Builders of conveyors, indexing tables and light goods lifts need a slow drive that slips onto the machine's own shaft, lies flat beside the frame, and holds its load when the power fails. The product is a right-angle, hollow-shaft gear motor with a power-off brake. It runs either way, many hours a day, and its gears get no maintenance. The same 90 W motor end must also serve faster gearheads, so the joint between motor and gearhead is fixed. The machine's linked contacts switch 220 V three-phase for the motor and 220 V single-phase for the brake.

It is a middle-priced product. The maker builds small motors and gearheads. Its foundry runs one aluminium alloy, A380, which conducts less than half as well as pure aluminium. Its gear shop hobs, but cannot generate or lap other tooth forms.

| Target | Value |
|---|---|
| Motor | 90 W continuous, 220 V three-phase, 50 Hz |
| Ratio and output speed | 180:1; 6.5 to 8.5 r/min |
| Output torque | 40 N m, both ways |
| Radial load on driven shaft | 1,000 N, 20 mm beyond the mounting face |
| Power cut | holds 40 N m; stops within 6° of output |
| Size, with all projections | at most 340 × 120 × 150 mm |
| Mass | at most 7.5 kg |
| Protection of terminals | IP54 |
| Surroundings | indoors, 0 to 40 °C |
| Machine side | 17 mm shaft with 5 mm key; 40 mm recess, 4 deep; four M8 on a 104 mm circle |
| Motor joint | 90 mm square, 83 mm spigot, four M6 on a 104 mm circle |
| Supply cable | 6 to 9 mm |
| Volume | 6,000 a year |

---

**What 40 N m at 7 r/min asks for**

At 7 r/min, 40 N m is only 40 × 0.73 = 29 W. The 90 W motor is there for the faster gearheads, and this ratio will never use it fully. At 1,240 r/min, 90 W is 0.69 N m, and 0.69 × 180 = 124 N m before losses. So the gears and their bearings set the output limit, not the motor. The brake needs 40 / 180 = 0.22 N m at the rotor, or 40 N m at the output.

**Turning the corner**

A worm is the simple right angle. With a 3:1 first stage it needs 60:1, and a 75 mm wheel then has module 1.25. Its tooth force is 40 / 0.0375 = 1,070 N. On a 10 mm face that bends the teeth at 1,070 / (10 × 1.25 × 0.45) = 190 MPa, too much for bronze.

I use three parallel stages and a spiral bevel pair: 9:45, 12:48, 15:45 and 10:30, or 5 × 4 × 3 × 3 = 180. The bevel wheel is also 75 mm across at its pitch circle, but has module 2.5 and hardened steel teeth. At 40 N m the force at its mean radius of 32.3 mm is 1,240 N, and the bending stress about 1,240 / (11 × 2.15 × 0.35) = 150 MPa. The 15-tooth spur pinion carries 593 N on a 10 mm face, also about 150 MPa.

The spur shafts lie parallel to the motor, so their seats in the housing are bored from the joint side. The pinion's axis lies 18 mm toward the mounting flange, with the wheel on the far side.

**The bearing that sets the limit**

In one direction of rotation the spiral pushes the bevel pinion toward the motor with 0.37 × 1,240 = 460 N. A 6000 at the tail takes this. A quarter of its static rating, 0.25 × 1,960 = 490 N, is the most I allow, so there is little to spare. A 6202 stands behind the overhung head, and four 608s carry the countershafts.

**A hollow shaft round a 17 mm bore**

The keyway's corners reach 11.1 mm from the axis. A 25 mm bearing seat would leave 1.4 mm of steel over them; a 30 mm seat leaves 3.9 mm. So the output runs in two 6006 bearings, 57 mm apart at their middles. The 1,000 N load acts 35.5 mm outside the flange bearing, which sees 1,000 × 92.5 / 57 = 1,620 N. With the whole gear force added it is about 2.9 kN, against a dynamic rating of 13 kN. The shaft is C45, induction-hardened and ground.

**A motor with an A380 cage**

The cage is die-cast through the skewed rotor stack. Because the alloy conducts poorly, the bars must be large: 18 bars of 31 mm² and end rings 6 mm thick, in a 46 mm rotor. The air gap is 0.25 mm, so the rotor carries 0.1 mm of stock a side and is ground true to its journals. The stator is 124 stamped sheets, 62 mm long, shrunk into the housing.

The housing is a cup whose rear wall carries the rear bearing and the brake. A pressed-in shield carries the front 6202 and the seal. A 79 mm fan blows air forward through gaps of about 5 mm at the cover's four corners, along the barrel.

**Holding the load from the fast end**

A brake at the output would need 40 / (0.3 × 2 × 0.019) = 3,500 N of springs on a disc of the present size. On the rotor, six springs of 15 N do it: 90 × 0.3 × 2 × 0.019 = 1.0 N m, or 180 N m at the output. The price is that the load hangs on the gear teeth, none of which lock by themselves. A goods lift therefore needs a catch on its carriage that grips the guide rails by itself if gears or brake let go, which adds to the lift's cost. Until such a catch has held a loaded carriage with the drive uncoupled, the drive isn't released for lifts. What sets the catch off, and how hard it must grip, have still to be worked out for the carriage's load and rails; the model doesn't have it.

The magnet is a turned steel yoke with a 24 W potted coil (198² / 1,650). It pulls the armature back 0.25 mm. The coil is switched ahead of its rectifier, so its current dies slowly. The inner pole is therefore 0.1 mm lower than the outer one, so that the armature lets go sooner. The friction disc slides on a hexagon hub, which also carries the fan.

**How the pieces are made**

- Five A380 castings form the housings, shield, bearing plate and output cover. Long walls have at least 0.5° of draft and short cores about 2°; machined faces have roughly 0.5 mm of stock.
- Spur and helical gears are 16MnCr5, hobbed and case-hardened, with ground seats and bores. The rotor's pinion needs a neck where the hob runs out.
- The bevel teeth are milled gap by gap. Their flanks fall away by 0.01 mm toward each end, and a vibratory bowl smooths them.
- Laminations, armature and counter-plate are stamped; the two plates are then ground. The hub is sintered, the disc hot-pressed and faced, and the spacers cut from bar.
- The fan cover is drawn from 1 mm steel. Fan, terminal box and shaft cap are moulded, and the gaskets cut on steel-rule dies.

Bearings, seals, O-rings, keys, shims, screws, connectors and cable entry are bought. So is the copper wire; the motor is wound in its stator stack, and the brake coil is potted in its yoke.

**Five leads and one plug**

Three motor leads rise through a hole in the housing's pad. Two brake leads run from a plug on the magnet through the rear wall and along a notch in the stator to the same hole. All five end in one keyed plug on the terminal board, which is also to carry the brake's rectifier, not yet in the model. Between the cable entry and the terminals 24 mm stay free, where the supply cores fan out.

**Which shaft goes in first**

The output shaft goes in first, from the flange side, because the bevel pinion would block its wheel. The other three shafts are laid in mesh, stood in the bearing plate and slid in together. Bearings are pressed on their shafts on the bench, and their outer rings slide into the seats. Loose shims under those rings set the bevel mesh without a press. The motor, still without its fan cover, is then turned into mesh and held by four M6 screws in steel inserts.

For brake service the fan cover, set screw, fan and counter-plate come off. Disc and armature then slide over the hub; the magnet follows once the circlip and hub are off.

**Check against the brief**

- Motor power: to be tested. The 90 W at 1,240 r/min with this cage is an estimate.
- Ratio: met, 180:1. Speed: 1,240 / 180 = 6.9 r/min at full power and below 1,500 / 180 = 8.3 unloaded; to be tested with the motor. Lowering 40 N m may drive it to (1,500 + 260 × 0.22 / 0.69) / 180 = 8.8, above the 8.5 allowed; the cage then needs less slip.
- Output torque: met by calculation for a steady 40 N m both ways, with the teeth at 150 of about 300 MPa and the tail bearing at 460 of 490 N. What starts and stops add has still to be worked out; above 42 N m in all, the spiral angle must shrink.
- Radial load: met, 2.9 kN on a 13 kN bearing, or (13 / 2.9)³ = 90 million turns.
- Long hours without gear maintenance: not shown. The pinion's 6202 carries 1,240 × 51.7 / 34.5 = 1,860 N from the turning force on the bevel teeth alone; the life of bearings, teeth and grease must be worked out.
- Holding: met, 180 N m for the 40 asked. Stopping: to be tested; I estimate up to 2.2 rotor turns, or 4.4°.
- Use on goods lifts: missed, for want of a proven catch on the carriage.
- Size: met, 302 × 105 × 131 mm over screw heads and shaft end, within 340 × 120 × 150. Mass: met, 6.7 kg before grease, of 7.5.
- IP54 at the terminals: to be tested. Running at 0 and 40 °C: to be tested.
- Machine side, motor joint and cable: met, as given; boss and shaft end reach 3.5 mm into the 4 mm recess.
- Volume: not shown. The milling time for 6,000 × 40 = 240,000 bevel gaps a year must be worked out. Price: not costed.

Weak spots remain. Nothing inside limits the torque, so a jammed output can overload the gears. Buyers have yet to be asked whether their machines can have a clutch that slips just above 40 N m; if not, the drive needs one. The machine must also keep its inertia low; my estimate of 0.6 kg m² is still to be tested. IP54 covers the terminal box only, since the brake sits under a ventilated cover. Milled bevel teeth may run louder than lapped ones.

design.py (build123d, millimetres) builds the pieces and their assembly, and ends with product, the parts list, where each made piece names the folder of its shop programs. Its other words: bodies: what moves as one, the first standing still; joins: how the copies of a body hold; joints: a tree, each at 0 in the pose drawn; after: joints that move first; stops: copies that meet at the end of a range; couples: gears, screws, belts and cables; springs: their two ends; cables: drawn only; order: each copy with the way it comes from, and how far; show: about six seconds of the product at work; stands: false if it is held, hung or bolted down; mounted: what a wall, door or bench holds; yearly: how many are made in a year; spec: the ratings, loads, sizes and flows of such a product; drives: what moves each axis. Part 1 of 3:

FILE: design.py
"""Right-angle hollow-shaft gear motor: 90 W, 220 V three-phase, 180:1, with a power-off brake."""

import math
from functools import cache

from build123d import *


# Motor sizes run from the joint face toward the fan, gear sizes from the joint face toward the output,
# and output sizes from the motor axis toward the shaft cap. Turned outlines are (diameter, place, chamfer).

# ---- Shop allowances
STOCK = 0.5  # on cast faces that are machined
DRAFT, CORE_DRAFT = 0.5, 2  # long die-cast walls and short cores
LEAD_IN = 0.5
PILOT_PLAY = 0.04
BEARING_GRIP, SMALL_GRIP, WHEEL_GRIP = 0.008, 0.02, 0.03  # shaft over bore: k5 under bearings, seats to 10 across, seats of 14 and 15
END_FLOAT = 0.2  # of the countershafts; shims set the bevel pinion and the output
PITCH = {3: 0.5, 4: 0.7, 6: 1, 10: 1.25}  # M10 is the fine thread of the inserts
CLEAR = {3: 3.4, 4: 4.5, 6: 6.6}

# ---- Bought parts: bore, outside, width
B608, B6000, B6201, B6202, B6006 = (8, 22, 7), (10, 26, 8), (12, 32, 10), (15, 35, 11), (30, 55, 13)
ROTOR_SEAL, OUTPUT_SEAL = (12, 22, 5), (30, 37, 4)
WAVE_WASHER = (26, 31.5, 1)
PINION_SHIM, TAIL_SHIM, WHEEL_SHIM = (31, 34.8, 0.3), (20, 25.8, 0.3), (45, 54.8, 0.3)
M6_WASHER = (6.4, 12, 1.6)
CORD, RING_GROOVE_W, RING_GROOVE_DEPTH = 1.5, 2.1, 1.15  # O-rings
KEYS = {2: (6, 1.2, 1), 3: (6, 1.8, 1.4), 5: (10, 3, 2.3), 6: (14, 3.5, 2.8)}  # DIN 6885 width: length, depth in shaft, in hub
HUB_KEY, HUB_KEY_L = 3, 10
CIRCLIP_GROOVE, CIRCLIP_T, CIRCLIP_W, CIRCLIP_LUG = (9.6, 1.1), 1, 1.8, 3.3  # DIN 471 for a 10 mm shaft
INSERT_D, INSERT_L = 10, 12
DOWEL_D, DOWEL_L, STATOR_PIN = 4, 10, (3, 6)

# ---- Frame: the 90 mm motor face, four M6 on a 104 circle, 83 spigot
FRAME, FRAME_R, EDGE_R = 90, 8, 1
BOLT_CIRCLE = 104
BOLT_XY = BOLT_CIRCLE / 2 * math.cos(math.radians(45))
SPIGOT_D, SPIGOT_L = 83, 4

# ---- Motor housing
MOTOR_L, FLANGE_T = 164, 8
BARREL_D, BARREL_END_D, BARREL_END = 89.6, 87.6, 110
HOUSING_L, REAR_WALL, REAR_R = 122, 4.5, 4
PAD_W, PAD_END = 45, 55
MOUTH_D, SHIELD_GRIP, SHIELD_FLANGE_D, SHIELD_FLANGE_T, SHIELD_END = 82, 0.07, 86, 2, 8
FRONT_BEARING, REAR_BEARING, REAR_BOSS_D = 8, 105, 39
LEAD_HOLE_D, LEAD_HOLE_AT = 10, 15
BRAKE_BOSS_D, BRAKE_BOSS_AT, COVER_BOSS_W, COVER_BOSS_R = 9, 112.5, 8, 36.5
SHIELD_WEB, SHIELD_HUB_D, SHIELD_NOSE_D, SHIELD_RIM_D, SHIELD_RIBS = (2.5, 5.5), 41, 29, 75, 6

# ---- Stator and rotor
SHEET, SHEETS, STACK_AT = 0.5, 124, 34
STACK_L = SHEET * SHEETS
STACK_END = STACK_AT + STACK_L
STATOR_D, STATOR_GRIP = 81, 0.09  # half the grip is left with the housing at 90 C
ROTOR_D, AIR_GAP = 46, 0.25  # the rotor has room for the large bars that a cage of A380 needs
STATOR_PIN_AT, PIN_SLOT = STACK_AT + 6, (3.3, 2)  # the pin clocks the stack and stops it turning
SLOTS, SLOT, SLOT_MOUTH = 24, ((26, 2.1), (31.2, 2.8)), 1.8  # each end of a slot: its place and radius
NOTCHES, NOTCH_W, NOTCH_DEPTH, NOTCH_ANGLE = 4, 4, 2.8, 112.5  # one takes the brake leads
INTERLOCKS, INTERLOCK_R, INTERLOCK_ANGLE = 4, 36.8, 67.5  # half-sheared pegs lock each sheet into the next
INTERLOCK_D, INTERLOCK_H = 2.5, 0.25
END_TURN_GAP, END_TURN_L, END_TURN_D = 2, 13, (49, 73)  # four poles in star, 155 turns of 0.4 wire a slot
BARS, BAR, SKEW = 18, ((12.7, 0.8), (20.45, 2.15)), 15
RING_T, RING_D = 6, (22, 45.6)
ROTOR_STOCK = 0.1  # a side: the cast rotor is ground true to its shaft's journals, and balanced by drilling its rings
CORE_D, COLLAR_D, HUB_SHOULDER_D, TAIL_D, SHAFT_END = 15, 19, 11.8, 10, 161
TAIL_FLAT, TAIL_FLAT_L = 0.5, 6

# ---- Brake
YOKE_D, YOKE_T, YOKE_BORE, YOKE_PILOT_D, YOKE_PILOT_L = 68, 14, 14, 40, 1.5
COIL_D, COIL_DEPTH = (30, 51), 11
POLE_SETBACK = 0.1  # a residual gap at the inner pole, so the armature drops promptly when the current stops
BRAKE_CIRCLE, BRAKE_ANGLES, SPRING_SPREAD = 60, (45, 165, 285), 40
SPRING_ANGLES = [angle + side * SPRING_SPREAD for angle in BRAKE_ANGLES for side in (-1, 1)]
BRAKE_LEAD_R, BRAKE_LEAD_HOLE = 37.3, 4  # in line with the stator's notch, beside the yoke
BUSH_BORE, BUSH_FLANGE_D, BUSH_FLANGE_T = 2.8, 6, 1
SOCKET_ANGLE, SOCKET_R, SOCKET_SLOT = 145, 27, 10  # the coil's socket is potted in a slot of the outer pole
BRAKE_SOCKET, BRAKE_PLUG, BRAKE_PITCH, BRAKE_SOCKET_FLOOR = (5.8, 9.9, 7), (4.2, 8.3, 7.5), 5, 2
BRAKE_GAP, ARMATURE_T, ARMATURE_BORE = 0.25, 2.8, 25  # armature and disc are cut to thickness, so the gap holds within 0.07
DISC_D, DISC_T = 50, 4
COUNTER_D, COUNTER_T, COUNTER_BORE = 70, 2.3, 26
SPACER_D, SPACER_L, GUIDE_PLAY = 7, BRAKE_GAP + ARMATURE_T + DISC_T, 0.4
SPRING_D, SPRING_WIRE, SPRING_COILS, SPRING_FREE, SPRING_POCKET = 5, 0.65, 8, 16.7, (5.5, 11)
SPRING_L = SPRING_POCKET[1] + BRAKE_GAP  # six springs of 15 N give 1.0 N m on two faces, at a friction of 0.3
YOKE_FACE = HOUSING_L + YOKE_T
ARMATURE_AT = YOKE_FACE + BRAKE_GAP
DISC_AT = ARMATURE_AT + ARMATURE_T
COUNTER_AT = DISC_AT + DISC_T
HUB_AT, HUB_AF, HUB_NOSE_D, HUB_FLAT, HUB_END, HUB_PLAY = 138, 20, 18, 1, 158.5, 0.1
HUB_LEAD_IN, HUB_BORE_LEAD_IN, HUB_KEY_AT, SET_SCREW_AT = 0.8, 0.3, 144.5, 154

# ---- Fan and its cover
FAN_AT, FAN_D, FAN_H, FAN_WALL, FAN_COLLAR_D, BLADES, BLADE_ROOT_D = 149.5, 79, 11, 1.6, 22, 12, 47
FAN_PLAY, FAN_PIN_HOLE = 0.2, 4.2
COVER_D, COVER_AF, COVER_R, COVER_T = 100, 88.6, 5, 1
COVER_SCREW_AT, COVER_HEAD_H = 114, 3.4
GRILLE_D, GRILLE_PITCH, GRILLE_HOLE, GRILLE_R = 68, 8, 5, 1
COVER_SEAT_D = COVER_AF - 2 * COVER_T - 0.3
AXIS_Z = COVER_AF / 2 + COVER_HEAD_H

# ---- Terminal box: about its middle, heights from the pad
BOX_L, BOX_W, BOX_H, BOX_SETBACK, BOX_SPLIT, BOX_WALL, BOX_R = 67, 49, 38, 4, 14, 2.2, 1.5
BOX_X = -BOX_SETBACK - BOX_L / 2
LID_DRAFT, LID_BEVEL, LID_SCREWS, LID_RECESS, LID_RECESS_R = 2.5, 4, (57, 38), 4, 4.5
PANEL_L, PANEL_W, PANEL_R, PANEL_DEPTH = 10.5, 25.5, 1.5, 0.4
ENTRY_Z, ENTRY_HOLE, ENTRY_BOSS_D, ENTRY_WALL = 24, 13, 22, 3
ENTRY_D, ENTRY_FLANGE_T, ENTRY_CONE_D, ENTRY_L = 17, 2, (13.5, 7), 7
GASKET_T, GASKET_GAP, GASKET_W = 1.5, 1, 3.2  # closed-cell sponge, squeezed by a third
STOP_AT, STOP_L, STOP_W = (29, 9), 2, 1.5  # the lid lands on four ribs
FOOT_D, SCREW_FOOT_D, FEET = 3, 7.5, ((-15, 19.5), (29, -19.5))  # the base stands on the pad on four feet
COLUMN_D, COLLAR_BORE, COLLAR_L, LID_INSERT = 7.6, 7, 4.6, (4, 5)
COLLAR_AT = (-LEAD_HOLE_AT - BOX_X, 0)
BASE_SCREWS, EARTH_AT, EARTH_WINDOW = ((23, 12), (-10.5, -15)), (-10, 12), 8.8
PILLAR_AF, PILLAR_H, PILLAR_WASHER = 7, 8.8, (8, 0.8)  # it lifts the earth terminal clear of the floor
BOARD_L, BOARD_W, BOARD_T, BOARD_X, BOARD_Z = 28, 43, 1.6, 9, 11
BOARD_SCREWS, BOARD_HOLE, BOARD_R, POST_D, POST_HOLE = ((8.8, 17.5), (8.8, -17.5)), 3.2, 1, 6, 2.4
POLES, BLOCK_PITCH, BLOCK_X, BLOCK_W, BLOCK_H = 5, 7.5, 0, 9, 13.8  # 24 mm lie free between the cable entry and its mouths
PLUG_PITCH, PLUG_X, PLUG_L, PLUG_W, SOCKET_H, PLUG_H = 7.92, 18, 35.6, 8.5, 3.2, 16.5  # JST VH with every second pin left out
VOLTS, BRAKE_OHMS = 220, 1650
FLOOR_Z = GASKET_GAP + BOX_WALL
BOARD_TOP = BOARD_Z + BOARD_T

# ---- Gear housing
LAND_T, LAND = 1.2, 88.6
STEP_X, OUTPUT_X = 47.7, 93  # the step is 47 at its top edge
BACK_Y, FLANGE_Y, FLANGE_BACK_Y, PARTING_Y = 32, -54, -40.5, -46.5
BODY = 90.6  # at the parting line; 90 at mid height
SLOPE, GUSSET_W = 9, 10
RELIEF_R, RELIEF_ANGLE, RELIEF_BLEND = 9, 65, 5
MOUNT_HOLE = 8.5  # four M8 bolts on the 104 circle
ROOM_D, ROOM_END, OUTPUT_BOSS_D = 80.3, 28, 62
CAP_SPIGOT_D, CAP_SPIGOT_L = 51, 2
PLATE_FACE, PARTITION = 12, 38
PLATE_CIRCLE, PLATE_ANGLES, DOWEL_ANGLE, PLATE_BOSS_D = 73, (36, 125, 255), 290, 8
PLATE_T, PLATE_LUG_T, PLATE_BACK, PLATE_WALL, PLATE_HOLE = 5.5, 3.5, 2, 2.5, 10.5
RING_RELIEF_D, RING_RELIEF = 17, 0.8  # clears the inner ring of a 608
PLATE_WINDOW = 7  # where the seat of the 6000 meets the hole for the motor's pinion
HEAD_HOLE, WHEEL_2_ROOM_D, WHEEL_3_ROOM_D = 31.5, 41.2, 46.9
SEAT_WALL, POCKET_FLOORS, POCKET, POCKET_AT = 3, (44, 50.5), (64, 50), -4  # the partition is cored out round its seats
CORNER_CORES = ((8.2, 42), (6.6, 39))  # at and beside each motor screw
TROUGH_Z, TROUGH_W, TROUGH_Y = 25.5, 7.5, -38  # beside the gussets
SIDE_CORE_AT, FLANGE_CORE_AT, FLANGE_CORE = (26.5, 38.7), (27, 39.4), (4.5, 10.5)
FLUTE_Z, FLUTE_R, FLUTE_DEPTH = 17.5, 7, 3  # they thin the corners of the end wall

# ---- Output cover, hollow shaft and cap
BOSS_D, BOSS_L = 40, 3
LEDGE_Y, COVER_FACE_Y, COVER_PILOT_D, COVER_PILOT_L, COVER_RIM_D = -42, -49.5, 81, 6, 84
COVER_RING_D, COVER_RING_Y = 54, -52
LOBE_CIRCLE, LOBE_ANGLES, LOBE_D, RECESS_PLAY = 89, (30, 150, 210, 330), 8.2, 0.4
CAP_BEARING, FLANGE_BEARING, SHAFT_HOLE = 12, -32, 31  # their inner faces
SHAFT_TOP, SHAFT_BOTTOM = 35.5, FLANGE_Y - BOSS_L - 0.5
SHAFT_COLLAR_D, WHEEL_SEAT_D, WHEEL_SEAT_AT = 37, 32, -3
BORE_D, BORE_KEY = 17, 5  # 17 H8 with a DIN 6885 keyway
BORE_RELIEF_D, BORE_RELIEF, CLIP_GROOVE = 18, (-30, 18.5), (17.8, 27, 1.1)  # DIN 472 groove
CAP_D, CAP_RIM_H, CAP_H, CAP_FLOOR_H, CAP_WALL, CAP_SCREWS = 58, 7.8, 11.7, 7.3, 2, 46
CAP_SECTOR_D, CAP_SECTOR, CAP_NOTCH_W = 40, 50, 6.6

# ---- Gears: module, teeth, shift, helix. 5 x 4 x 3 x 3 = 180
PRESSURE_ANGLE, BACKLASH = 20, 0.04
PINION_1, WHEEL_1 = (0.7, 9, 0.4, 25), (0.7, 45, -0.4, -25)
PINION_2, WHEEL_2 = (0.8, 12, 0.35, 0), (0.8, 48, -0.35, 0)
PINION_3, WHEEL_3 = (1, 15, 0.4, 0), (1, 45, -0.4, 0)
FACE_1, FACE_2, FACE_3 = (12.5, 18.5), (19.5, 26.5), (27.3, 37.3)
ROTOR_TEETH, NECK_END, NECK_D, NECK_R = (-19, -9), -1.5, 5.7, 1  # the hob runs out in the neck
SEAT_2_D, SEAT_3_D, SHOULDER_D, TAIL_SHOULDER_D, BEVEL_HUB_D = 10, 14, 11.5, 13, 20
BEVEL_MODULE, BEVEL_FACE, SPIRAL, BEVEL_DROP = 2.5, 11, 15, 18  # at 40 N m the pinion's tail bearing takes 460 N of thrust; a 6000 may take 490
BEVEL_PINION, BEVEL_WHEEL = (10, 0.25, 1), (30, -0.25, -1)  # teeth, shift, hand
BEVEL_ADDENDUM, BEVEL_DEDENDUM, BEVEL_BACKLASH = 0.85, 1.1, 0.12
BEVEL_CROWN = 0.01  # each flank falls away by this toward toe and heel
CONE_L = BEVEL_MODULE / 2 * math.hypot(BEVEL_PINION[0], BEVEL_WHEEL[0])


# ---------------------------------------------------------------- geometry that the sizes share
def polar(radius, angle):
    return radius * math.cos(math.radians(angle)), radius * math.sin(math.radians(angle))


def lean(length, angle):
    return length * math.tan(math.radians(angle))


def pitch_d(gear):
    module, teeth, _, helix = gear
    return module * teeth / math.cos(math.radians(helix))


def tip_d(gear):
    return pitch_d(gear) + 2 * gear[0] * (1 + gear[2])


def root_d(gear):
    return tip_d(gear) - 4.5 * gear[0]


def twist(gear, length):
    """Degrees by which a helical tooth turns over that length."""
    return math.degrees(lean(length, gear[3]) / (pitch_d(gear) / 2))


def centres(pinion, wheel):
    return (pitch_d(pinion) + pitch_d(wheel)) / 2


def meeting(a, reach_a, b, reach_b):
    """The upper point that lies so far from two points on the horizontal through the motor axis."""
    along = (reach_a**2 - reach_b**2 + (b[0] - a[0]) ** 2) / (2 * (b[0] - a[0]))
    return a[0] + along, math.sqrt(reach_a**2 - along**2)


def in_mesh(turn, teeth, at, other_teeth, other_at):
    """The turn of a gear whose mate stands at that turn; each has a tooth gap on its own x axis."""
    line = math.degrees(math.atan2(other_at[1] - at[1], other_at[0] - at[0]))
    return (line + 180 + (180 + (line - turn) * teeth) / other_teeth) % (360 / other_teeth)


SHAFT_1 = (centres(PINION_1, WHEEL_1), 0)
SHAFT_3 = (-BEVEL_DROP, 0)
SHAFT_2 = meeting(SHAFT_3, centres(PINION_3, WHEEL_3), SHAFT_1, centres(PINION_2, WHEEL_2))
PLATE_SCREWS = [polar(PLATE_CIRCLE / 2, angle) for angle in PLATE_ANGLES]
DOWEL_AT = polar(PLATE_CIRCLE / 2, DOWEL_ANGLE)
LOBES = [polar(LOBE_CIRCLE / 2, angle) for angle in LOBE_ANGLES]
BRAKE_SCREWS = [polar(BRAKE_CIRCLE / 2, angle) for angle in BRAKE_ANGLES]
SPRINGS = [polar(BRAKE_CIRCLE / 2, angle) for angle in SPRING_ANGLES]
BRAKE_LEAD_AT = polar(BRAKE_LEAD_R, NOTCH_ANGLE)
CORNERS = [(1, 1), (-1, 1), (-1, -1), (1, -1)]
BOLTS = [(i * BOLT_XY, j * BOLT_XY) for i, j in CORNERS]
LID_HOLES = [(i * LID_SCREWS[0] / 2, j * LID_SCREWS[1] / 2) for i, j in CORNERS]
LID_STOPS = [(i * STOP_AT[0], j * STOP_AT[1]) for i, j in CORNERS]
CAP_HOLES = [(CAP_SCREWS / 2, 0), (-CAP_SCREWS / 2, 0)]
GRILLE = [(i * GRILLE_PITCH, j * GRILLE_PITCH) for i in range(-4, 5) for j in range(-4, 5) if math.hypot(i, j) * GRILLE_PITCH <= GRILLE_D / 2]
PAD_SCREWS = [(-y, -BOX_X - x) for x, y in (*BASE_SCREWS, EARTH_AT)]  # across and along the motor housing
INPUT_PLANE = Plane.YZ
OUTPUT_PLANE = Plane(origin=(OUTPUT_X, 0, 0), x_dir=(1, 0, 0), z_dir=(0, 1, 0))


def chamfered(outline):
    """A turned outline as (radius, place) points, with its chamfers cut."""
    corners = [Vector(corner[0] / 2, corner[1]) for corner in outline]
    points = []
    for k, corner in enumerate(corners):
        if len(outline[k]) == 3:
            points += [corner + (corners[n % len(corners)] - corner).normalized() * outline[k][2] for n in (k - 1, k + 1)]
        else:
            points.append(corner)
    return [(point.X, point.Y) for point in points]


def half_section(outline, plane=Plane.XY):
    """The sketch to revolve about that plane's normal."""
    with BuildSketch(Plane(plane.origin, plane.x_dir, -plane.y_dir)) as sketch:
        Polygon(*chamfered(outline), align=None)
    return sketch.sketch


def inside(outline, plane=Plane.XY):
    """The sketch between an outline and its axis: a shaft, or what a boring tool takes."""
    return half_section([(0, outline[0][1]), *outline, (0, outline[-1][1])], plane)


def outside(outline):
    """The sketch of what a turning tool takes off round an outline."""
    return half_section([(2 * FRAME, outline[0][1]), *outline, (2 * FRAME, outline[-1][1])])


def seat(diameter, face, depth):
    """A bore that enters at a face, with its lead-in; depth is signed."""
    way = math.copysign(LEAD_IN, depth)
    return [(diameter + 2 * LEAD_IN, face), (diameter, face + way), (diameter, face + depth)]


def cored(diameter, face, depth, draft=CORE_DRAFT):
    """The tapered hole that a die leaves for such a bore."""
    start = face - math.copysign(STOCK, depth)
    return [(diameter - 2 * STOCK, start), (diameter - 2 * STOCK - 2 * lean(abs(depth), draft), start + depth)]


def tapped(size, face, depth):
    """A blind tapped hole, with the drilled room for the tap's lead."""
    core, more = size - PITCH[size], math.copysign(2 * PITCH[size], depth)
    return [(size, face), (size, face + depth), (core, face + depth), (core, face + depth + more)]


def ring_groove(diameter, start):
    bottom = diameter - 2 * RING_GROOVE_DEPTH
    return [(bottom, start), (bottom, start + RING_GROOVE_W)]


@cache
def round_cut(*outline):
    """A round tool along z, to be placed at each hole."""
    with BuildPart() as tool:
        revolve(inside(outline), Axis.Z)
    return tool.part


def pear_slot(ends, inset=0):
    """A slot with two round ends and straight flanks, along x."""
    (near, small), (far, large) = ((at, radius - inset) for at, radius in ends)
    angle = 90 + math.degrees(math.asin((large - small) / (far - near)))
    a, b = Vector(near, 0) + polar(small, angle), Vector(far, 0) + polar(large, angle)
    with BuildSketch() as sketch:
        with BuildLine():
            ThreePointArc(a, (near - small, 0), (a.X, -a.Y))
            Line((a.X, -a.Y), (b.X, -b.Y))
            ThreePointArc((b.X, -b.Y), (far + large, 0), b)
            Line(b, a)
        make_face()
    return sketch.sketch


def keyseat(width, diameter, middle, length=None):
    """The closed keyseat of a shaft, on its +x side."""
    with BuildPart() as tool:
        with BuildSketch(Plane((diameter / 2 - KEYS[width][1], 0, middle), (0, 0, 1), (1, 0, 0))):
            SlotOverall(length or KEYS[width][0], width)
        extrude(amount=width)
    return tool.part


def keyway(width, diameter):
    """The section of a hub's keyway, on its +x side."""
    with BuildSketch() as sketch:
        Rectangle(diameter / 2 + KEYS[width][2], width, align=(Align.MIN, Align.CENTER))
    return sketch.sketch


def tooth_gaps(gear, start, end, level):
    """What the hob takes between start and end. At that level a gap lies on the x axis."""
    module, teeth, shift, helix = gear
    normal = math.radians(PRESSURE_ANGLE)
    pressure = math.atan(math.tan(normal) / math.cos(math.radians(helix)))
    base, root, tip = pitch_d(gear) / 2 * math.cos(pressure), root_d(gear) / 2, tip_d(gear) / 2 + 0.1
    half = (math.pi / 2 - 2 * shift * math.tan(normal)) / teeth + BACKLASH / pitch_d(gear)

    def flank(radius, side):
        roll = math.acos(min(base / radius, 1))
        return polar(radius, side * math.degrees(half + math.tan(roll) - roll - math.tan(pressure) + pressure))

    foot = root + 0.25 * module
    radii = [foot + (tip - foot) * k / 4 for k in range(5)]
    with BuildSketch(Plane.XY.offset(start).rotated((0, 0, twist(gear, start - level)))) as gap:
        with BuildLine():
            Spline([flank(radius, 1) for radius in radii])
            ThreePointArc(flank(foot, 1), (root, 0), flank(foot, -1))
            Spline([flank(radius, -1) for radius in radii])
            Polyline(flank(tip, -1), (tip + module / 2, 0), flank(tip, 1))
        make_face()
    if helix:
        cut = Solid.extrude_linear_with_rotation(gap.sketch.face(), (0, 0, start), (0, 0, end - start), twist(gear, end - start))
    else:
        cut = Solid.extrude(gap.sketch.face(), (0, 0, end - start))
    return [Rot(Z=360 * k / teeth) * cut for k in range(teeth)]


def cone_angles(bevel):
    """Root, pitch and tip cone of a bevel gear, in radians."""
    teeth, shift, _ = bevel
    pitch = math.asin(BEVEL_MODULE * teeth / 2 / CONE_L)
    return pitch - (BEVEL_DEDENDUM - shift) * BEVEL_MODULE / CONE_L, pitch, pitch + (BEVEL_ADDENDUM + shift) * BEVEL_MODULE / CONE_L


def cone_corner(bevel, distance, angle, apex=0):
    """(diameter, place) where a cone of that angle meets the back cone at that distance from the apex."""
    slant = distance / math.cos(angle - cone_angles(bevel)[1])
    return 2 * slant * math.sin(angle), apex - slant * math.cos(angle)


def bevel_section(bevel, distance):
    """One tooth gap across the pitch cone, at that distance from the apex: flank, root, flank and a point above.
    The flanks are spherical involutes, and the gap winds along a spiral of constant angle."""
    teeth, shift, hand = bevel
    root, pitch, tip = cone_angles(bevel)
    pressure = math.atan(lean(1, PRESSURE_ANGLE) / math.cos(math.radians(SPIRAL)))
    base = math.asin(math.sin(pitch) * math.cos(pressure))
    half = (math.pi / 2 - 2 * shift * math.tan(pressure) + BEVEL_BACKLASH / BEVEL_MODULE) / teeth
    half += BEVEL_CROWN * (2 * (CONE_L - distance) / BEVEL_FACE - 1) ** 2 / (distance * math.sin(pitch))
    wind = hand * lean(1, SPIRAL) / math.sin(pitch)

    def unrolled(angle):
        angle = max(angle, base + 1e-9)
        return math.acos(math.cos(angle) / math.cos(base)) / math.sin(base) - math.acos(math.tan(base) / math.tan(angle))

    def ray(angle, turn):
        return Vector(math.sin(angle) * math.cos(turn), math.sin(angle) * math.sin(turn), -math.cos(angle))

    def point(angle, side):
        turn = side * (half + unrolled(angle) - unrolled(pitch))
        way = ray(angle, turn - wind * math.log(ray(angle, turn).dot(ray(pitch, 0))))
        spot = way * (distance / way.dot(ray(pitch, 0)))
        return spot.rotate(Axis.Z, math.degrees(wind * math.log(distance / (CONE_L - BEVEL_FACE / 2))))

    foot, over = root + 0.35 * BEVEL_MODULE / CONE_L, tip + 0.1 * BEVEL_MODULE / CONE_L
    angles = [foot + (over - foot) * k / 5 for k in range(6)]
    return [point(a, 1) for a in angles], point(root, 0), [point(a, -1) for a in angles], point(over + BEVEL_MODULE / CONE_L / 2, 0)


def bevel_gaps(bevel, apex=0):
    """What the cutter takes from a bevel gear that lies below its apex."""
    sections = []
    for k in range(5):
        left, root, right, top = bevel_section(bevel, CONE_L - BEVEL_FACE - 1.5 + (BEVEL_FACE + 3) * k / 4)
        with BuildLine() as outline:
            Spline(left)
            ThreePointArc(left[0], root, right[0])
            Spline(right)
            Polyline(right[-1], top, left[-1])
        sections.append(outline.wire())
    cut = Solid.make_loft(sections)
    return [Pos(Z=apex) * Rot(Z=360 * k / bevel[0]) * cut for k in range(bevel[0])]


# ---------------------------------------------------------------- motor
REAR_FLOOR = REAR_BEARING + B6201[2] + WAVE_WASHER[2]
HOUSING_MOUTH = [(SHIELD_FLANGE_D + 0.2, 0), (SHIELD_FLANGE_D + 0.2, SHIELD_FLANGE_T), *seat(MOUTH_D, SHIELD_FLANGE_T, STACK_AT - 4),
                 (STATOR_D, STACK_AT - 1), (STATOR_D, STACK_END)]
HOUSING_BEARING = [*seat(B6201[1], REAR_BEARING, REAR_FLOOR - REAR_BEARING), (WAVE_WASHER[0] - 1, REAR_FLOOR)]
HOUSING_TAIL = [(COVER_SEAT_D - 2 * REAR_R, HOUSING_L), (COVER_SEAT_D, HOUSING_L, REAR_R / 2), (COVER_SEAT_D, BARREL_END)]
HOUSING_RECESS = seat(YOKE_PILOT_D, HOUSING_L, -YOKE_PILOT_L - 0.2)
FLANGE_PARTING = FLANGE_T - EDGE_R


def barrel_blend(face):
    """The blend from the barrel to that face of the flange; it shows in the four corners."""
    with BuildPart() as blend:
        revolve(inside([(2 * FRAME, FLANGE_PARTING), (2 * FRAME, FLANGE_T), (BARREL_D, FLANGE_T), (BARREL_END_D, BARREL_END)]), Axis.Z)
        fillet(blend.edges().filter_by(GeomType.CIRCLE).group_by(Axis.Z)[1].sort_by(SortBy.RADIUS)[0], EDGE_R)
        extrude(face, 1.5 * EDGE_R, taper=30, mode=Mode.INTERSECT)
    return blend.part


@cache
def motor_casting():
    """The motor housing as it leaves the die: a cup with flange, pad and inner bosses."""
    floor, end = HOUSING_L - REAR_WALL, HOUSING_L + STOCK
    mouth_d = MOUTH_D - 2 * STOCK
    taper = (BARREL_D - BARREL_END_D) / (BARREL_END - FLANGE_T)
    with BuildPart() as casting:
        with BuildSketch(Plane.XY.offset(FLANGE_PARTING)) as frame:
            RectangleRounded(FRAME, FRAME, FRAME_R)
        extrude(amount=EDGE_R)
        fillet(casting.edges().group_by(Axis.Z)[-1], EDGE_R - 0.01)
        add(barrel_blend(casting.faces().sort_by(Axis.Z)[-1]))
        extrude(frame.sketch, -FLANGE_PARTING - STOCK, taper=2 * DRAFT)
        revolve(inside([(BARREL_D, FLANGE_PARTING), (BARREL_D, FLANGE_T), (BARREL_END_D - taper * (end - BARREL_END), end)]), Axis.Z)
        # pad for the terminal box
        with BuildSketch(Plane.XY.offset(FLANGE_PARTING)):
            Rectangle(PAD_W, FRAME / 2 + STOCK + lean(PAD_END, DRAFT), align=(Align.CENTER, Align.MIN))
        extrude(amount=PAD_END - FLANGE_PARTING, taper=DRAFT)
        revolve(inside([(mouth_d, -STOCK), (mouth_d - 2 * lean(floor + STOCK, DRAFT), floor, 2), (REAR_BOSS_D, floor)]), Axis.Z, mode=Mode.SUBTRACT)
        # bosses for the rear bearing, the brake screws and the cover screws
        root = Plane.XY.offset(floor + 1)
        with BuildSketch(root):
            Circle(REAR_BOSS_D / 2 + lean(floor - REAR_BEARING, 2 * CORE_DRAFT))
        extrude(amount=REAR_BEARING - STOCK - floor - 1, taper=2 * CORE_DRAFT)
        with BuildSketch(root), Locations(BRAKE_SCREWS):
            Circle(BRAKE_BOSS_D / 2)
        extrude(amount=BRAKE_BOSS_AT - floor - 1, taper=CORE_DRAFT)
        with BuildSketch(root), PolarLocations(COVER_BOSS_R, 4):
            RectangleRounded(STATOR_D / 2 + 1 - COVER_BOSS_R, COVER_BOSS_W, 1.5, align=(Align.MIN, Align.CENTER))
        extrude(amount=BARREL_END - floor - 1, taper=CORE_DRAFT)
        hollow = cored(B6201[1], REAR_BEARING, REAR_FLOOR - REAR_BEARING)
        revolve(inside([*hollow, (WAVE_WASHER[0] - 1, REAR_FLOOR - STOCK), (WAVE_WASHER[0] - 1.2, floor),
                        (YOKE_BORE, floor), (YOKE_BORE - 0.4, end)]), Axis.Z, mode=Mode.SUBTRACT)
    return casting.part


def make_motor_housing():
    pad = Plane((0, FRAME / 2, 0), (1, 0, 0), (0, -1, 0))
    with BuildPart() as housing:
        add(motor_casting())
        split(bisect_by=Plane.XY, keep=Keep.TOP)
        split(bisect_by=Plane.XY.offset(HOUSING_L), keep=Keep.BOTTOM)
        split(bisect_by=pad, keep=Keep.TOP)
        revolve(inside(HOUSING_MOUTH), Axis.Z, mode=Mode.SUBTRACT)
        revolve(inside([(REAR_BOSS_D + 2, REAR_BEARING - 1), (REAR_BOSS_D + 2, REAR_BEARING), *HOUSING_BEARING]), Axis.Z, mode=Mode.SUBTRACT)
        revolve(outside(HOUSING_TAIL), Axis.Z, mode=Mode.SUBTRACT)
        revolve(inside(HOUSING_RECESS), Axis.Z, mode=Mode.SUBTRACT)
        with Locations(BOLTS):
            Cylinder(CLEAR[6] / 2, 3 * FLANGE_T, mode=Mode.SUBTRACT)
        with BuildSketch(Plane.XY.offset(HOUSING_L)):
            with Locations(BRAKE_SCREWS):
                Circle(2)
            with Locations(BRAKE_LEAD_AT):
                Circle(BRAKE_LEAD_HOLE / 2)
        extrude(amount=BRAKE_BOSS_AT - HOUSING_L, mode=Mode.SUBTRACT)
        with BuildSketch(pad):
            with Locations(PAD_SCREWS):
                Circle(2)
            with Locations((0, LEAD_HOLE_AT)):
                Circle(LEAD_HOLE_D / 2)
            with Locations((0, STATOR_PIN_AT)):
                Circle(STATOR_PIN[0] / 2)
        extrude(amount=12, mode=Mode.SUBTRACT)
        with Locations((0, 0, COVER_SCREW_AT)), PolarLocations(STATOR_D / 2, 4):
            Cylinder(2, 10, rotation=(0, 90, 0), mode=Mode.SUBTRACT)
    return housing.part


SHIELD_HUB_END = FRONT_BEARING + B6202[2]
SHIELD_BACK = [(SHIELD_RIM_D, SHIELD_END), (MOUTH_D + SHIELD_GRIP, SHIELD_END, LEAD_IN), (MOUTH_D + SHIELD_GRIP, SHIELD_FLANGE_T), (SHIELD_FLANGE_D, SHIELD_FLANGE_T)]
SHIELD_FRONT = [(SHIELD_RIM_D, -SPIGOT_L), (SPIGOT_D - PILOT_PLAY, -SPIGOT_L, LEAD_IN), (SPIGOT_D - PILOT_PLAY, 0), (SHIELD_FLANGE_D, 0), (SHIELD_FLANGE_D, SHIELD_FLANGE_T)]
SHIELD_BEARING = seat(B6202[1], SHIELD_HUB_END, -B6202[2])
SHIELD_SEAL = seat(ROTOR_SEAL[1], 0, ROTOR_SEAL[2])
SHIELD_GROOVE = ring_groove(SPIGOT_D, -0.6 - RING_GROOVE_W)


@cache
def shield_casting():
    """The front shield as it leaves the die: hub, web, rim and ribs."""
    front, back = SHIELD_WEB
    hub, rim, nose = SHIELD_HUB_END + STOCK, SHIELD_END + STOCK, -SPIGOT_L - STOCK
    with BuildPart() as casting:
        revolve(half_section([
            *cored(ROTOR_SEAL[1], 0, ROTOR_SEAL[2]), (B6202[0] + 2, ROTOR_SEAL[2] - STOCK), (B6202[0] + 2.2, FRONT_BEARING - 1),
            (B6202[1] - 7.2, FRONT_BEARING - 1), (B6202[1] - 7, FRONT_BEARING + STOCK), *cored(B6202[1], SHIELD_HUB_END, -B6202[2])[::-1],
            (SHIELD_HUB_D, hub), (SHIELD_HUB_D + 2, back), (SHIELD_RIM_D + 1, back), (SHIELD_RIM_D + 2, rim),
            (MOUTH_D + 0.8, rim), (MOUTH_D + 1.2, SHIELD_FLANGE_T + STOCK), (SHIELD_FLANGE_D + 0.8, SHIELD_FLANGE_T + STOCK),
            (SHIELD_FLANGE_D + 1, -STOCK), (SPIGOT_D + 1.1, -STOCK), (SPIGOT_D + 0.8, nose), (SHIELD_RIM_D + 1.5, nose),
            (SHIELD_RIM_D, front), (SHIELD_NOSE_D + 1, front), (SHIELD_NOSE_D, -STOCK)]), Axis.Z)
        with BuildSketch(Plane.XY.offset(back - 1)), PolarLocations(SHIELD_HUB_D / 2 - 1, SHIELD_RIBS):
            Rectangle((SHIELD_RIM_D - SHIELD_HUB_D) / 2 + 3, 2.5, align=(Align.MIN, Align.CENTER))
        extrude(amount=SHIELD_END - back + 0.5, taper=CORE_DRAFT)
    return casting.part


def make_front_shield():
    with BuildPart() as shield:
        add(shield_casting())
        split(bisect_by=Plane.XY.offset(SHIELD_HUB_END), keep=Keep.BOTTOM)
        revolve(outside([(SHIELD_RIM_D, SHIELD_END + 1), *SHIELD_BACK]), Axis.Z, mode=Mode.SUBTRACT)
        revolve(outside([(SHIELD_RIM_D, -SPIGOT_L - 1), *SHIELD_FRONT]), Axis.Z, mode=Mode.SUBTRACT)
        revolve(outside(SHIELD_GROOVE), Axis.Z, mode=Mode.SUBTRACT)
        revolve(inside(SHIELD_BEARING), Axis.Z, mode=Mode.SUBTRACT)
        revolve(inside([(SHIELD_NOSE_D + 2, -1), (SHIELD_NOSE_D + 2, 0), *SHIELD_SEAL]), Axis.Z, mode=Mode.SUBTRACT)
    return shield.part


def stator_slot():
    with BuildSketch() as sketch:
        add(pear_slot(SLOT))
        with Locations((SLOT[0][0], 0)):
            Rectangle(4, SLOT_MOUTH, align=(Align.MAX, Align.CENTER))
    return sketch.sketch


def make_stator_lamination():
    with BuildPart() as lamination:
        with BuildSketch():
            Circle((STATOR_D + STATOR_GRIP) / 2)
            Circle(ROTOR_D / 2 + AIR_GAP, mode=Mode.SUBTRACT)
            with PolarLocations(0, SLOTS):
                add(stator_slot(), mode=Mode.SUBTRACT)
            with PolarLocations(STATOR_D / 2, NOTCHES, NOTCH_ANGLE):
                RectangleRounded(2 * NOTCH_DEPTH, NOTCH_W, 0.5, mode=Mode.SUBTRACT)
            with Locations((0, STATOR_D / 2)):
                RectangleRounded(PIN_SLOT[0], 2 * PIN_SLOT[1], 0.5, mode=Mode.SUBTRACT)
        extrude(amount=SHEET)
        with BuildSketch(Plane.XY.offset(SHEET)), PolarLocations(INTERLOCK_R, INTERLOCKS, INTERLOCK_ANGLE):
            Circle((INTERLOCK_D + SMALL_GRIP) / 2)
        extrude(amount=INTERLOCK_H)
        with BuildSketch(), PolarLocations(INTERLOCK_R, INTERLOCKS, INTERLOCK_ANGLE):
            Circle(INTERLOCK_D / 2)
        extrude(amount=INTERLOCK_H, mode=Mode.SUBTRACT)
    return lamination.part


def make_winding():
    """Coil sides in their liners, and the laced end turns."""
    with BuildPart() as winding:
        with BuildSketch(Plane.XY.offset(-END_TURN_L / 2)), PolarLocations(0, SLOTS):
            add(pear_slot(SLOT, 0.02))
        extrude(amount=STACK_L + END_TURN_L)
        reach = (END_TURN_L + END_TURN_GAP) / 2
        with BuildSketch(Plane.XZ), Locations([(sum(END_TURN_D) / 4, z) for z in (-reach, STACK_L + reach)]):
            RectangleRounded((END_TURN_D[1] - END_TURN_D[0]) / 2, END_TURN_L - END_TURN_GAP, 4)
        revolve(axis=Axis.Z)
    return winding.part


def make_rotor_lamination(stock=0):
    with BuildPart() as lamination:
        with BuildSketch():
            Circle(ROTOR_D / 2 + stock)
            Circle(CORE_D / 2, mode=Mode.SUBTRACT)
            with PolarLocations(0, BARS):
                add(pear_slot(BAR), mode=Mode.SUBTRACT)
        extrude(amount=SHEET)
    return lamination.part


def cage_bars():
    bar = Solid.extrude_linear_with_rotation(pear_slot(BAR).face(), (0, 0, 0), (0, 0, STACK_L), SKEW)
    return [Rot(Z=360 * k / BARS) * bar for k in range(BARS)]


def end_ring(face, way):
    small, large = RING_D
    return half_section([(small, face), (large, face), (large - 0.4, face + way * RING_T), (small + 0.6, face + way * RING_T)])


def make_rotor_cage():
    with BuildPart() as cage:
        add(cage_bars())
        revolve(end_ring(0, -1), Axis.Z)
        revolve(end_ring(STACK_L, 1), Axis.Z)
    return cage.part


def journal(bearing):
    return bearing[0] + BEARING_GRIP


ROTOR_SHAFT = [
    (tip_d(PINION_1), ROTOR_TEETH[0], LEAD_IN), (tip_d(PINION_1), NECK_END), (ROTOR_SEAL[0], NECK_END, 1), (ROTOR_SEAL[0], FRONT_BEARING - 1),
    (journal(B6202), FRONT_BEARING - 1, LEAD_IN), (journal(B6202), SHIELD_HUB_END), (COLLAR_D, SHIELD_HUB_END, 0.3), (COLLAR_D, STACK_AT, 0.3),
    (CORE_D + WHEEL_GRIP, STACK_AT), (CORE_D + WHEEL_GRIP, STACK_END + 1), (CORE_D - 0.4, STACK_END + 2), (CORE_D - 0.4, REAR_BEARING),
    (journal(B6201), REAR_BEARING), (journal(B6201), REAR_FLOOR - 0.8), (HUB_SHOULDER_D, REAR_FLOOR), (HUB_SHOULDER_D, HUB_AT),
    (TAIL_D - 0.02, HUB_AT), (TAIL_D - 0.02, SHAFT_END, LEAD_IN)]
CIRCLIP_AT = HUB_END + HUB_PLAY
TAIL_GROOVE = [(CIRCLIP_GROOVE[0], CIRCLIP_AT), (CIRCLIP_GROOVE[0], CIRCLIP_AT + CIRCLIP_GROOVE[1])]


def make_rotor_shaft():
    with BuildPart() as shaft:
        revolve(inside(ROTOR_SHAFT), Axis.Z)
        with BuildSketch(Plane.XZ), Locations((NECK_D / 2, ROTOR_TEETH[1])):
            RectangleRounded(COLLAR_D, NECK_END - ROTOR_TEETH[1], NECK_R, align=(Align.MIN, Align.MIN))
        revolve(axis=Axis.Z, mode=Mode.SUBTRACT)
        add(tooth_gaps(PINION_1, *ROTOR_TEETH, -sum(FACE_1) / 2), mode=Mode.SUBTRACT)
        add(Rot(Z=90) * keyseat(HUB_KEY, TAIL_D, HUB_KEY_AT, HUB_KEY_L), mode=Mode.SUBTRACT)
        with Locations((TAIL_D / 2 - TAIL_FLAT, 0, SET_SCREW_AT)):
            Box(TAIL_D, TAIL_D, TAIL_FLAT_L, align=(Align.MIN, Align.CENTER, Align.CENTER), mode=Mode.SUBTRACT)
        revolve(outside(TAIL_GROOVE), Axis.Z, mode=Mode.SUBTRACT)
    return shaft.part


# ---------------------------------------------------------------- brake and fan
YOKE_OUTLINE = [(YOKE_PILOT_D - PILOT_PLAY, -YOKE_PILOT_L, 0.3), (YOKE_PILOT_D - PILOT_PLAY, 0), (YOKE_D, 0, LEAD_IN), (YOKE_D, YOKE_T, 0.3)]


def make_brake_yoke():
    with BuildPart() as yoke:
        revolve(inside(YOKE_OUTLINE), Axis.Z)
        with BuildSketch(Plane.XY.offset(YOKE_T)):
            Circle(COIL_D[1] / 2)
            with PolarLocations(0, 1, SOCKET_ANGLE):
                Rectangle(YOKE_D, SOCKET_SLOT, align=(Align.MIN, Align.CENTER))
            Circle(COIL_D[0] / 2, mode=Mode.SUBTRACT)
        extrude(amount=-COIL_DEPTH, mode=Mode.SUBTRACT)
        with Locations((0, 0, YOKE_T)):
            CounterBoreHole(YOKE_BORE / 2, sum(COIL_D) / 4, POLE_SETBACK)
            with Locations(BRAKE_SCREWS):
                Hole(CLEAR[4] / 2)
            with Locations(SPRINGS):
                Hole(SPRING_POCKET[0] / 2, SPRING_POCKET[1])
    return yoke.part


def make_brake_coil():
    return ring(COIL_D[0] + 0.2, COIL_D[1] - 0.2, COIL_DEPTH - 0.5, LEAD_IN)


def make_brake_spring():
    return ring(SPRING_D - 2 * SPRING_WIRE, SPRING_D, SPRING_L)


def make_brake_spacer():
    return ring(CLEAR[4], SPACER_D, SPACER_L)


def make_armature():
    with BuildPart() as armature:
        with BuildSketch():
            Circle(YOKE_D / 2)
            Circle(ARMATURE_BORE / 2, mode=Mode.SUBTRACT)
            with PolarLocations(BRAKE_CIRCLE / 2 + SPACER_D / 2 - GUIDE_PLAY, len(BRAKE_ANGLES), BRAKE_ANGLES[0]):
                SlotCenterToCenter(SPACER_D, SPACER_D + GUIDE_PLAY, mode=Mode.SUBTRACT)
        extrude(amount=ARMATURE_T)
    return armature.part


def make_counter_plate():
    with BuildPart() as plate:
        with BuildSketch():
            Circle(COUNTER_D / 2)
            Circle(COUNTER_BORE / 2, mode=Mode.SUBTRACT)
            with Locations(BRAKE_SCREWS):
                Circle(CLEAR[4] / 2, mode=Mode.SUBTRACT)
        extrude(amount=COUNTER_T)
    return plate.part


def hexagon(across):
    """The hub's drive, with a flat toward +x."""
    with BuildSketch() as sketch:
        RegularPolygon(across / 2, 6, major_radius=False, rotation=30)
        fillet(sketch.vertices(), 1.5)
    return sketch.sketch


def make_friction_disc(stock=0):
    """With stock on both faces, it is the disc as pressed."""
    with BuildPart() as disc:
        with BuildSketch(Plane.XY.offset(-stock)):
            Circle(DISC_D / 2)
        extrude(amount=DISC_T + 2 * stock, taper=CORE_DRAFT)
        extrude(Pos(Z=-stock) * hexagon(HUB_AF + 0.25), DISC_T + 2 * stock, taper=-2 * DRAFT, mode=Mode.SUBTRACT)
    return disc.part


def hub_nose(diameter):
    """The fan's seat, with its driving flat toward -x."""
    with BuildSketch() as sketch:
        Circle(diameter / 2)
        with Locations((HUB_FLAT - diameter / 2, 0)):
            Rectangle(diameter, diameter, align=(Align.MAX, Align.CENTER), mode=Mode.SUBTRACT)
    return sketch.sketch


def hub_body():
    """A hexagon for the disc, which slides on over the nose and the chamfer."""
    with BuildPart() as body:
        extrude(hexagon(HUB_AF), FAN_AT - HUB_AT)
        chamfer(body.edges().group_by(Axis.Z)[-1], HUB_LEAD_IN)
        extrude(Pos(Z=FAN_AT - HUB_AT) * hub_nose(HUB_NOSE_D), HUB_END - FAN_AT, taper=DRAFT)
    return body.part


def make_brake_hub():
    """Keyed to the shaft, between a shoulder and a circlip."""
    with BuildPart() as hub:
        add(hub_body())
        Hole(TAIL_D / 2)
        revolve(inside([(TAIL_D + 2 * HUB_BORE_LEAD_IN, 0), (TAIL_D, HUB_BORE_LEAD_IN)]), Axis.Z, mode=Mode.SUBTRACT)
        extrude(Rot(Z=90) * keyway(HUB_KEY, TAIL_D), HUB_END - HUB_AT, mode=Mode.SUBTRACT)
        with BuildSketch(Plane.YZ), Locations((0, SET_SCREW_AT - HUB_AT)):
            Circle(2)
        extrude(amount=HUB_AF, mode=Mode.SUBTRACT)
    return hub.part


FAN_COLLAR_H = HUB_END - FAN_AT - 0.5


def fan_bore():
    """It slides on the hub's nose, whose flat drives it."""
    with BuildPart() as pin:
        extrude(hub_nose(HUB_NOSE_D + FAN_PLAY), FAN_COLLAR_H, taper=DRAFT)
    return pin.part


def fan_moulding():
    with BuildPart() as fan:
        with BuildSketch():
            Circle(FAN_D / 2)
        extrude(amount=FAN_WALL)
        with BuildSketch(Plane.XY.offset(FAN_WALL)), PolarLocations((FAN_D + BLADE_ROOT_D) / 4 - 0.1, BLADES, 180 / BLADES):
            Rectangle((FAN_D - BLADE_ROOT_D) / 2, FAN_WALL)
        extrude(amount=FAN_H - FAN_WALL, taper=2 * DRAFT)
        revolve(outside([(FAN_D + 2, FAN_H - 5), (FAN_D - 10, FAN_H + 1)]), Axis.Z, mode=Mode.SUBTRACT)
        with BuildSketch():
            Circle(FAN_COLLAR_D / 2)
        extrude(amount=FAN_COLLAR_H, taper=2 * DRAFT)
        add(fan_bore(), mode=Mode.SUBTRACT)
    return fan.part


def make_fan():
    """The end of the set screw stands in a hole of the collar, and holds the fan against the hub's shoulder."""
    with BuildPart() as fan:
        add(fan_moulding())
        with BuildSketch(Plane.YZ), Locations((0, SET_SCREW_AT - FAN_AT)):
            Circle(FAN_PIN_HOLE / 2)
        extrude(amount=FAN_COLLAR_D / 2, mode=Mode.SUBTRACT)
    return fan.part


def cover_form(inset):
    """The fan cover's outside, or the drawing punch: a round shell with four flats, mouth at z = 0."""
    with BuildPart() as form:
        with BuildSketch() as plan:
            Circle(COVER_D / 2 - inset)
            Rectangle(COVER_AF - 2 * inset, COVER_AF - 2 * inset, mode=Mode.INTERSECT)
            fillet(plan.vertices(), COVER_R + 0.5 - inset)
        extrude(amount=MOTOR_L - BARREL_END - inset)
        fillet(form.edges().group_by(Axis.Z)[-1], COVER_R - inset)
    return form.part


def make_fan_cover():
    with BuildPart() as cover:
        add(cover_form(0))
        add(cover_form(COVER_T), mode=Mode.SUBTRACT)
        with BuildSketch(Plane.XY.offset(MOTOR_L - BARREL_END)), Locations(GRILLE):
            RectangleRounded(GRILLE_HOLE, GRILLE_HOLE, GRILLE_R)
        extrude(amount=-2 * COVER_T, mode=Mode.SUBTRACT)
        with Locations((0, 0, COVER_SCREW_AT - BARREL_END)), PolarLocations(COVER_AF / 2, 4):
            Cylinder(CLEAR[4] / 2, 4 * COVER_T, rotation=(0, 90, 0), mode=Mode.SUBTRACT)
    return cover.part


# ---------------------------------------------------------------- terminal box
def box_room(inset, reach):
    """The plan inside the walls, with its corners filled to reach round the lid screws."""
    with BuildSketch() as sketch:
        Rectangle(BOX_L - 2 * inset, BOX_W - 2 * inset)
        with Locations([(x + math.copysign(BOX_W / 4 - reach, x), y + math.copysign(BOX_W / 4 - reach, y)) for x, y in LID_HOLES]):
            RectangleRounded(BOX_W / 2, BOX_W / 2, reach, mode=Mode.SUBTRACT)
    return sketch.sketch


def stop_ribs():
    """The plan of the ribs that run from the lid's stops into the end walls."""
    with BuildSketch() as sketch:
        with Locations([(x + math.copysign(STOP_L / 2, x), y) for x, y in LID_STOPS]):
            Rectangle(2 * STOP_L, STOP_W)
    return sketch.sketch

def make_terminal_base():
    top = BOX_SPLIT - GASKET_GAP
    with BuildPart() as base:
        with BuildSketch(Plane.XY.offset(top)):
            RectangleRounded(BOX_L, BOX_W, BOX_R)
        extrude(amount=GASKET_GAP - top, taper=2 * DRAFT)
        with BuildSketch(Plane.XY.offset(top)):
            add(box_room(BOX_WALL, COLUMN_D / 2))
        extrude(amount=FLOOR_Z - top, taper=2 * DRAFT, mode=Mode.SUBTRACT)
        extrude(Pos(Z=top) * stop_ribs(), FLOOR_Z - top, taper=-DRAFT)
        with BuildSketch(Plane.XY.offset(top)), Locations(LID_STOPS):
            Rectangle(STOP_L, STOP_W)
        extrude(amount=GASKET_GAP, taper=CORE_DRAFT)
        with BuildSketch(Plane.XY.offset(GASKET_GAP)):
            with Locations(BASE_SCREWS):
                Circle(SCREW_FOOT_D / 2)
            with Locations(FEET):
                Circle(FOOT_D / 2)
        extrude(amount=-GASKET_GAP, taper=CORE_DRAFT)
        # posts and ledges under the board
        with BuildSketch(Plane.XY.offset(FLOOR_Z)):
            with Locations(BOARD_SCREWS):
                Circle(POST_D / 2)
            with Locations([(BOARD_X + i * (BOARD_L / 2 - 3) - 3 * (i > 0), j * (BOX_W / 2 - 3.5)) for i, j in CORNERS]):
                Rectangle(1.4, 4)
        extrude(amount=BOARD_Z - FLOOR_Z, taper=2 * DRAFT)
        # the collar guards the leads and locates the base in the housing
        with BuildSketch(Plane.XY.offset(GASKET_GAP)), Locations(COLLAR_AT):
            Circle(LEAD_HOLE_D / 2 - 0.1)
        extrude(amount=-GASKET_GAP - COLLAR_L, taper=CORE_DRAFT)
        with BuildSketch(Plane.XY.offset(-COLLAR_L)):
            with Locations(COLLAR_AT):
                Circle(COLLAR_BORE / 2)
            with Locations(EARTH_AT):
                Circle(EARTH_WINDOW / 2)
            with Locations(BASE_SCREWS):
                Circle(CLEAR[4] / 2)
        extrude(amount=FLOOR_Z + COLLAR_L, taper=-2 * DRAFT, mode=Mode.SUBTRACT)
        with Locations(LID_HOLES):
            add(round_cut((LID_INSERT[0] + 0.06, top), (LID_INSERT[0] - 0.06, top - LID_INSERT[1]), (CLEAR[3], top - LID_INSERT[1]), (CLEAR[3] - 0.2, FLOOR_Z)), mode=Mode.SUBTRACT)
        with Locations((0, 0, BOARD_Z)), Locations(BOARD_SCREWS):
            Hole(POST_HOLE / 2, BOARD_Z - FLOOR_Z)
    return base.part


def lid_form(inset):
    """The lid's drafted and bevelled block; with an inset, the room inside it."""
    with BuildPart() as form:
        with BuildSketch():
            Rectangle(BOX_L - 2 * inset, BOX_W - 2 * inset)
        extrude(amount=BOX_H - BOX_SPLIT - inset, taper=LID_DRAFT)
        chamfer(form.edges().group_by(Axis.Z)[-1], LID_BEVEL - 0.6 * inset)
        if not inset:
            fillet(form.edges().filter_by(lambda edge: edge.length > 2 * LID_BEVEL and abs(edge.tangent_at().Z) > 0.9), BOX_R)
    return form.part


def lid_corners(reach, radius):
    with BuildSketch() as sketch:
        with Locations([(x + math.copysign(BOX_W / 4 - reach, x), y + math.copysign(BOX_W / 4 - reach, y)) for x, y in LID_HOLES]):
            RectangleRounded(BOX_W / 2, BOX_W / 2, radius)
    return sketch.sketch


@cache
def lid_room():
    """What the mould's core forms in the lid."""
    ledge, wall_x = BOX_H - BOX_SPLIT - LID_BEVEL - BOX_WALL, ENTRY_WALL - BOX_L / 2
    with BuildPart() as room:
        add(lid_form(BOX_WALL))
        extrude(lid_corners(COLUMN_D / 2 - 0.4, COLUMN_D / 2 - 0.4), ledge, taper=-2 * DRAFT, mode=Mode.SUBTRACT)
        with BuildSketch(Plane.XY.offset(ledge)):
            add(lid_corners(LID_RECESS + BOX_WALL - 0.4, LID_RECESS_R + BOX_WALL - 0.4))
        extrude(amount=2 * LID_BEVEL, taper=-CORE_DRAFT, mode=Mode.SUBTRACT)
        with BuildSketch(), Locations((wall_x, 0)):
            Rectangle(ENTRY_WALL, ENTRY_D + 2, align=(Align.MAX, Align.CENTER))
        extrude(amount=ledge, taper=-DRAFT, mode=Mode.SUBTRACT)
        extrude(stop_ribs(), BOX_H - BOX_SPLIT, taper=-DRAFT, mode=Mode.SUBTRACT)
    return room.part


@cache
def lid_block():
    """The lid's outside, with screw recesses, name panel and the boss for the cable entry."""
    height, entry = BOX_H - BOX_SPLIT, ENTRY_Z - BOX_SPLIT
    with BuildPart() as block:
        add(lid_form(0))
        with BuildSketch(Plane.YZ.offset(-BOX_L / 2)):
            with Locations((0, entry)):
                Circle(ENTRY_BOSS_D / 2)
            Polygon((-ENTRY_BOSS_D / 2 - 0.5, 0), (ENTRY_BOSS_D / 2 + 0.5, 0), (ENTRY_BOSS_D / 2 - 0.05, entry + 1), (0.05 - ENTRY_BOSS_D / 2, entry + 1), align=None)
        extrude(amount=ENTRY_WALL + 1)
        split(bisect_by=Plane.XY, keep=Keep.TOP)
        with BuildSketch(Plane.XY.offset(height - LID_BEVEL)):
            add(lid_corners(LID_RECESS, LID_RECESS_R))
        extrude(amount=LID_BEVEL, taper=-CORE_DRAFT, mode=Mode.SUBTRACT)
        with BuildSketch(Plane.XY.offset(height)):
            RectangleRounded(PANEL_L, PANEL_W, PANEL_R)
        extrude(amount=-PANEL_DEPTH, taper=50, mode=Mode.SUBTRACT)
    return block.part


def lid_hole():
    return round_cut((CLEAR[3] + 0.4, 0), (CLEAR[3], BOX_H - BOX_SPLIT - LID_BEVEL))


def make_terminal_lid():
    with BuildPart() as lid:
        add(lid_block())
        add(lid_room(), mode=Mode.SUBTRACT)
        with Locations(LID_HOLES):
            add(lid_hole(), mode=Mode.SUBTRACT)
        with Locations((-BOX_L / 2, 0, ENTRY_Z - BOX_SPLIT)):
            Cylinder(ENTRY_HOLE / 2, 3 * ENTRY_WALL, rotation=(0, 90, 0), mode=Mode.SUBTRACT)
    return lid.part


def make_lid_gasket():
    with BuildPart() as gasket:
        with BuildSketch():
            RectangleRounded(BOX_L, BOX_W, BOX_R)
            add(box_room(GASKET_W, CLEAR[3] / 2 + GASKET_W), mode=Mode.SUBTRACT)
            with Locations(LID_HOLES):
                Circle(CLEAR[3] / 2, mode=Mode.SUBTRACT)
        extrude(amount=GASKET_T)
    return gasket.part


def make_base_gasket():
    rear, front = -PAD_END - BOX_X, BOX_L / 2 - 2
    with BuildPart() as gasket:
        with BuildSketch():
            with Locations(((rear + front) / 2, 0)):
                RectangleRounded(front - rear, PAD_W - 1, 2)
            with Locations(COLLAR_AT):
                Circle(LEAD_HOLE_D / 2 + 0.2, mode=Mode.SUBTRACT)
            with Locations(EARTH_AT):
                Circle(EARTH_WINDOW / 2 + 0.1, mode=Mode.SUBTRACT)
            with Locations(BASE_SCREWS):
                Circle(SCREW_FOOT_D / 2 + 0.1, mode=Mode.SUBTRACT)
            with Locations((rear, PAD_W / 2), (front, -PAD_W / 2)):
                Circle(2 * FOOT_D, mode=Mode.SUBTRACT)
        extrude(amount=GASKET_T)
    return gasket.part


def make_terminal_board():
    with BuildPart() as board:
        with BuildSketch():
            with Locations((BOARD_X, 0)):
                RectangleRounded(BOARD_L, BOARD_W, BOARD_R)
            with Locations(BOARD_SCREWS):
                Circle(BOARD_HOLE / 2, mode=Mode.SUBTRACT)
            for x, pitch, hole in ((BLOCK_X, BLOCK_PITCH, 1.3), (PLUG_X, PLUG_PITCH, 1.7)):
                with Locations((x, 0)), GridLocations(0, pitch, 1, POLES):
                    Circle(hole / 2, mode=Mode.SUBTRACT)
        extrude(amount=BOARD_T)
    return board.part


# ---------------------------------------------------------------- gearbox
GUSSET_END = OUTPUT_X - FRAME / 2 + FRAME_R + 1
SEAL_AT = CAP_BEARING + B6006[2] + 1
CAP_SPIGOT_Y = BACK_Y + CAP_SPIGOT_L
OUTPUT_SEAT_FACE = CAP_BEARING + 0.5
OUTPUT_SEAT_FLOOR = CAP_BEARING + B6006[2] + WHEEL_SHIM[2]
PINION_SEAT_L, WHEEL_2_ROOM_END = B6202[2] + PINION_SHIM[2], FACE_2[1] + 1.5
PLATE_THREAD, DOWEL_DEPTH, LOBE_THREAD, CAP_THREAD, INSERT_THREAD = 10, 7, 10, 5.5, INSERT_L + 1.5


def output_plan():
    """The gearbox round its output, seen along the shaft: a square with a relief at each mounting bolt."""
    half = BODY / 2
    flank = (BOLT_XY - RELIEF_R * math.sin(math.radians(RELIEF_ANGLE)), BOLT_XY - RELIEF_R * math.cos(math.radians(RELIEF_ANGLE)))
    shoulder = flank[0] - lean(half - flank[1], 90 - RELIEF_ANGLE)
    horn = Vector(-BOLT_XY, BOLT_XY) + polar(RELIEF_R, 187)
    with BuildSketch() as plan:
        with BuildLine():
            Polyline((-flank[0], flank[1]), (-shoulder, half), (shoulder, half), flank)
            RadiusArc(flank, (BOLT_XY, BOLT_XY - RELIEF_R), -RELIEF_R)
            Polyline((BOLT_XY, BOLT_XY - RELIEF_R), (half, BOLT_XY - RELIEF_R), (half, 0))
            ThreePointArc((-flank[0], flank[1]), (-BOLT_XY, BOLT_XY - RELIEF_R), horn)
            Polyline(horn, (-half - 8, horn.Y), (-half - 8, 0), (half, 0))
        make_face()
        mirror(about=Plane.XZ)
        fillet([v for v in plan.vertices() if abs(v.Y) > half - 0.01 or v.X > half - 0.01 and abs(v.Y) > 1], RELIEF_BLEND)
    return plan.sketch


def lobed(diameter, lobe_d):
    """The output cover's outline, with a lobe at each screw."""
    with BuildSketch() as sketch:
        Circle(diameter / 2)
        with PolarLocations(LOBE_CIRCLE / 2 - lobe_d, 2, LOBE_ANGLES[0]), Locations((0, 0)):
            SlotCenterToCenter(2 * lobe_d, lobe_d)
        with PolarLocations(LOBE_CIRCLE / 2 - lobe_d, 2, LOBE_ANGLES[1]), Locations((0, 0)):
            SlotCenterToCenter(2 * lobe_d, lobe_d)
    return sketch.sketch
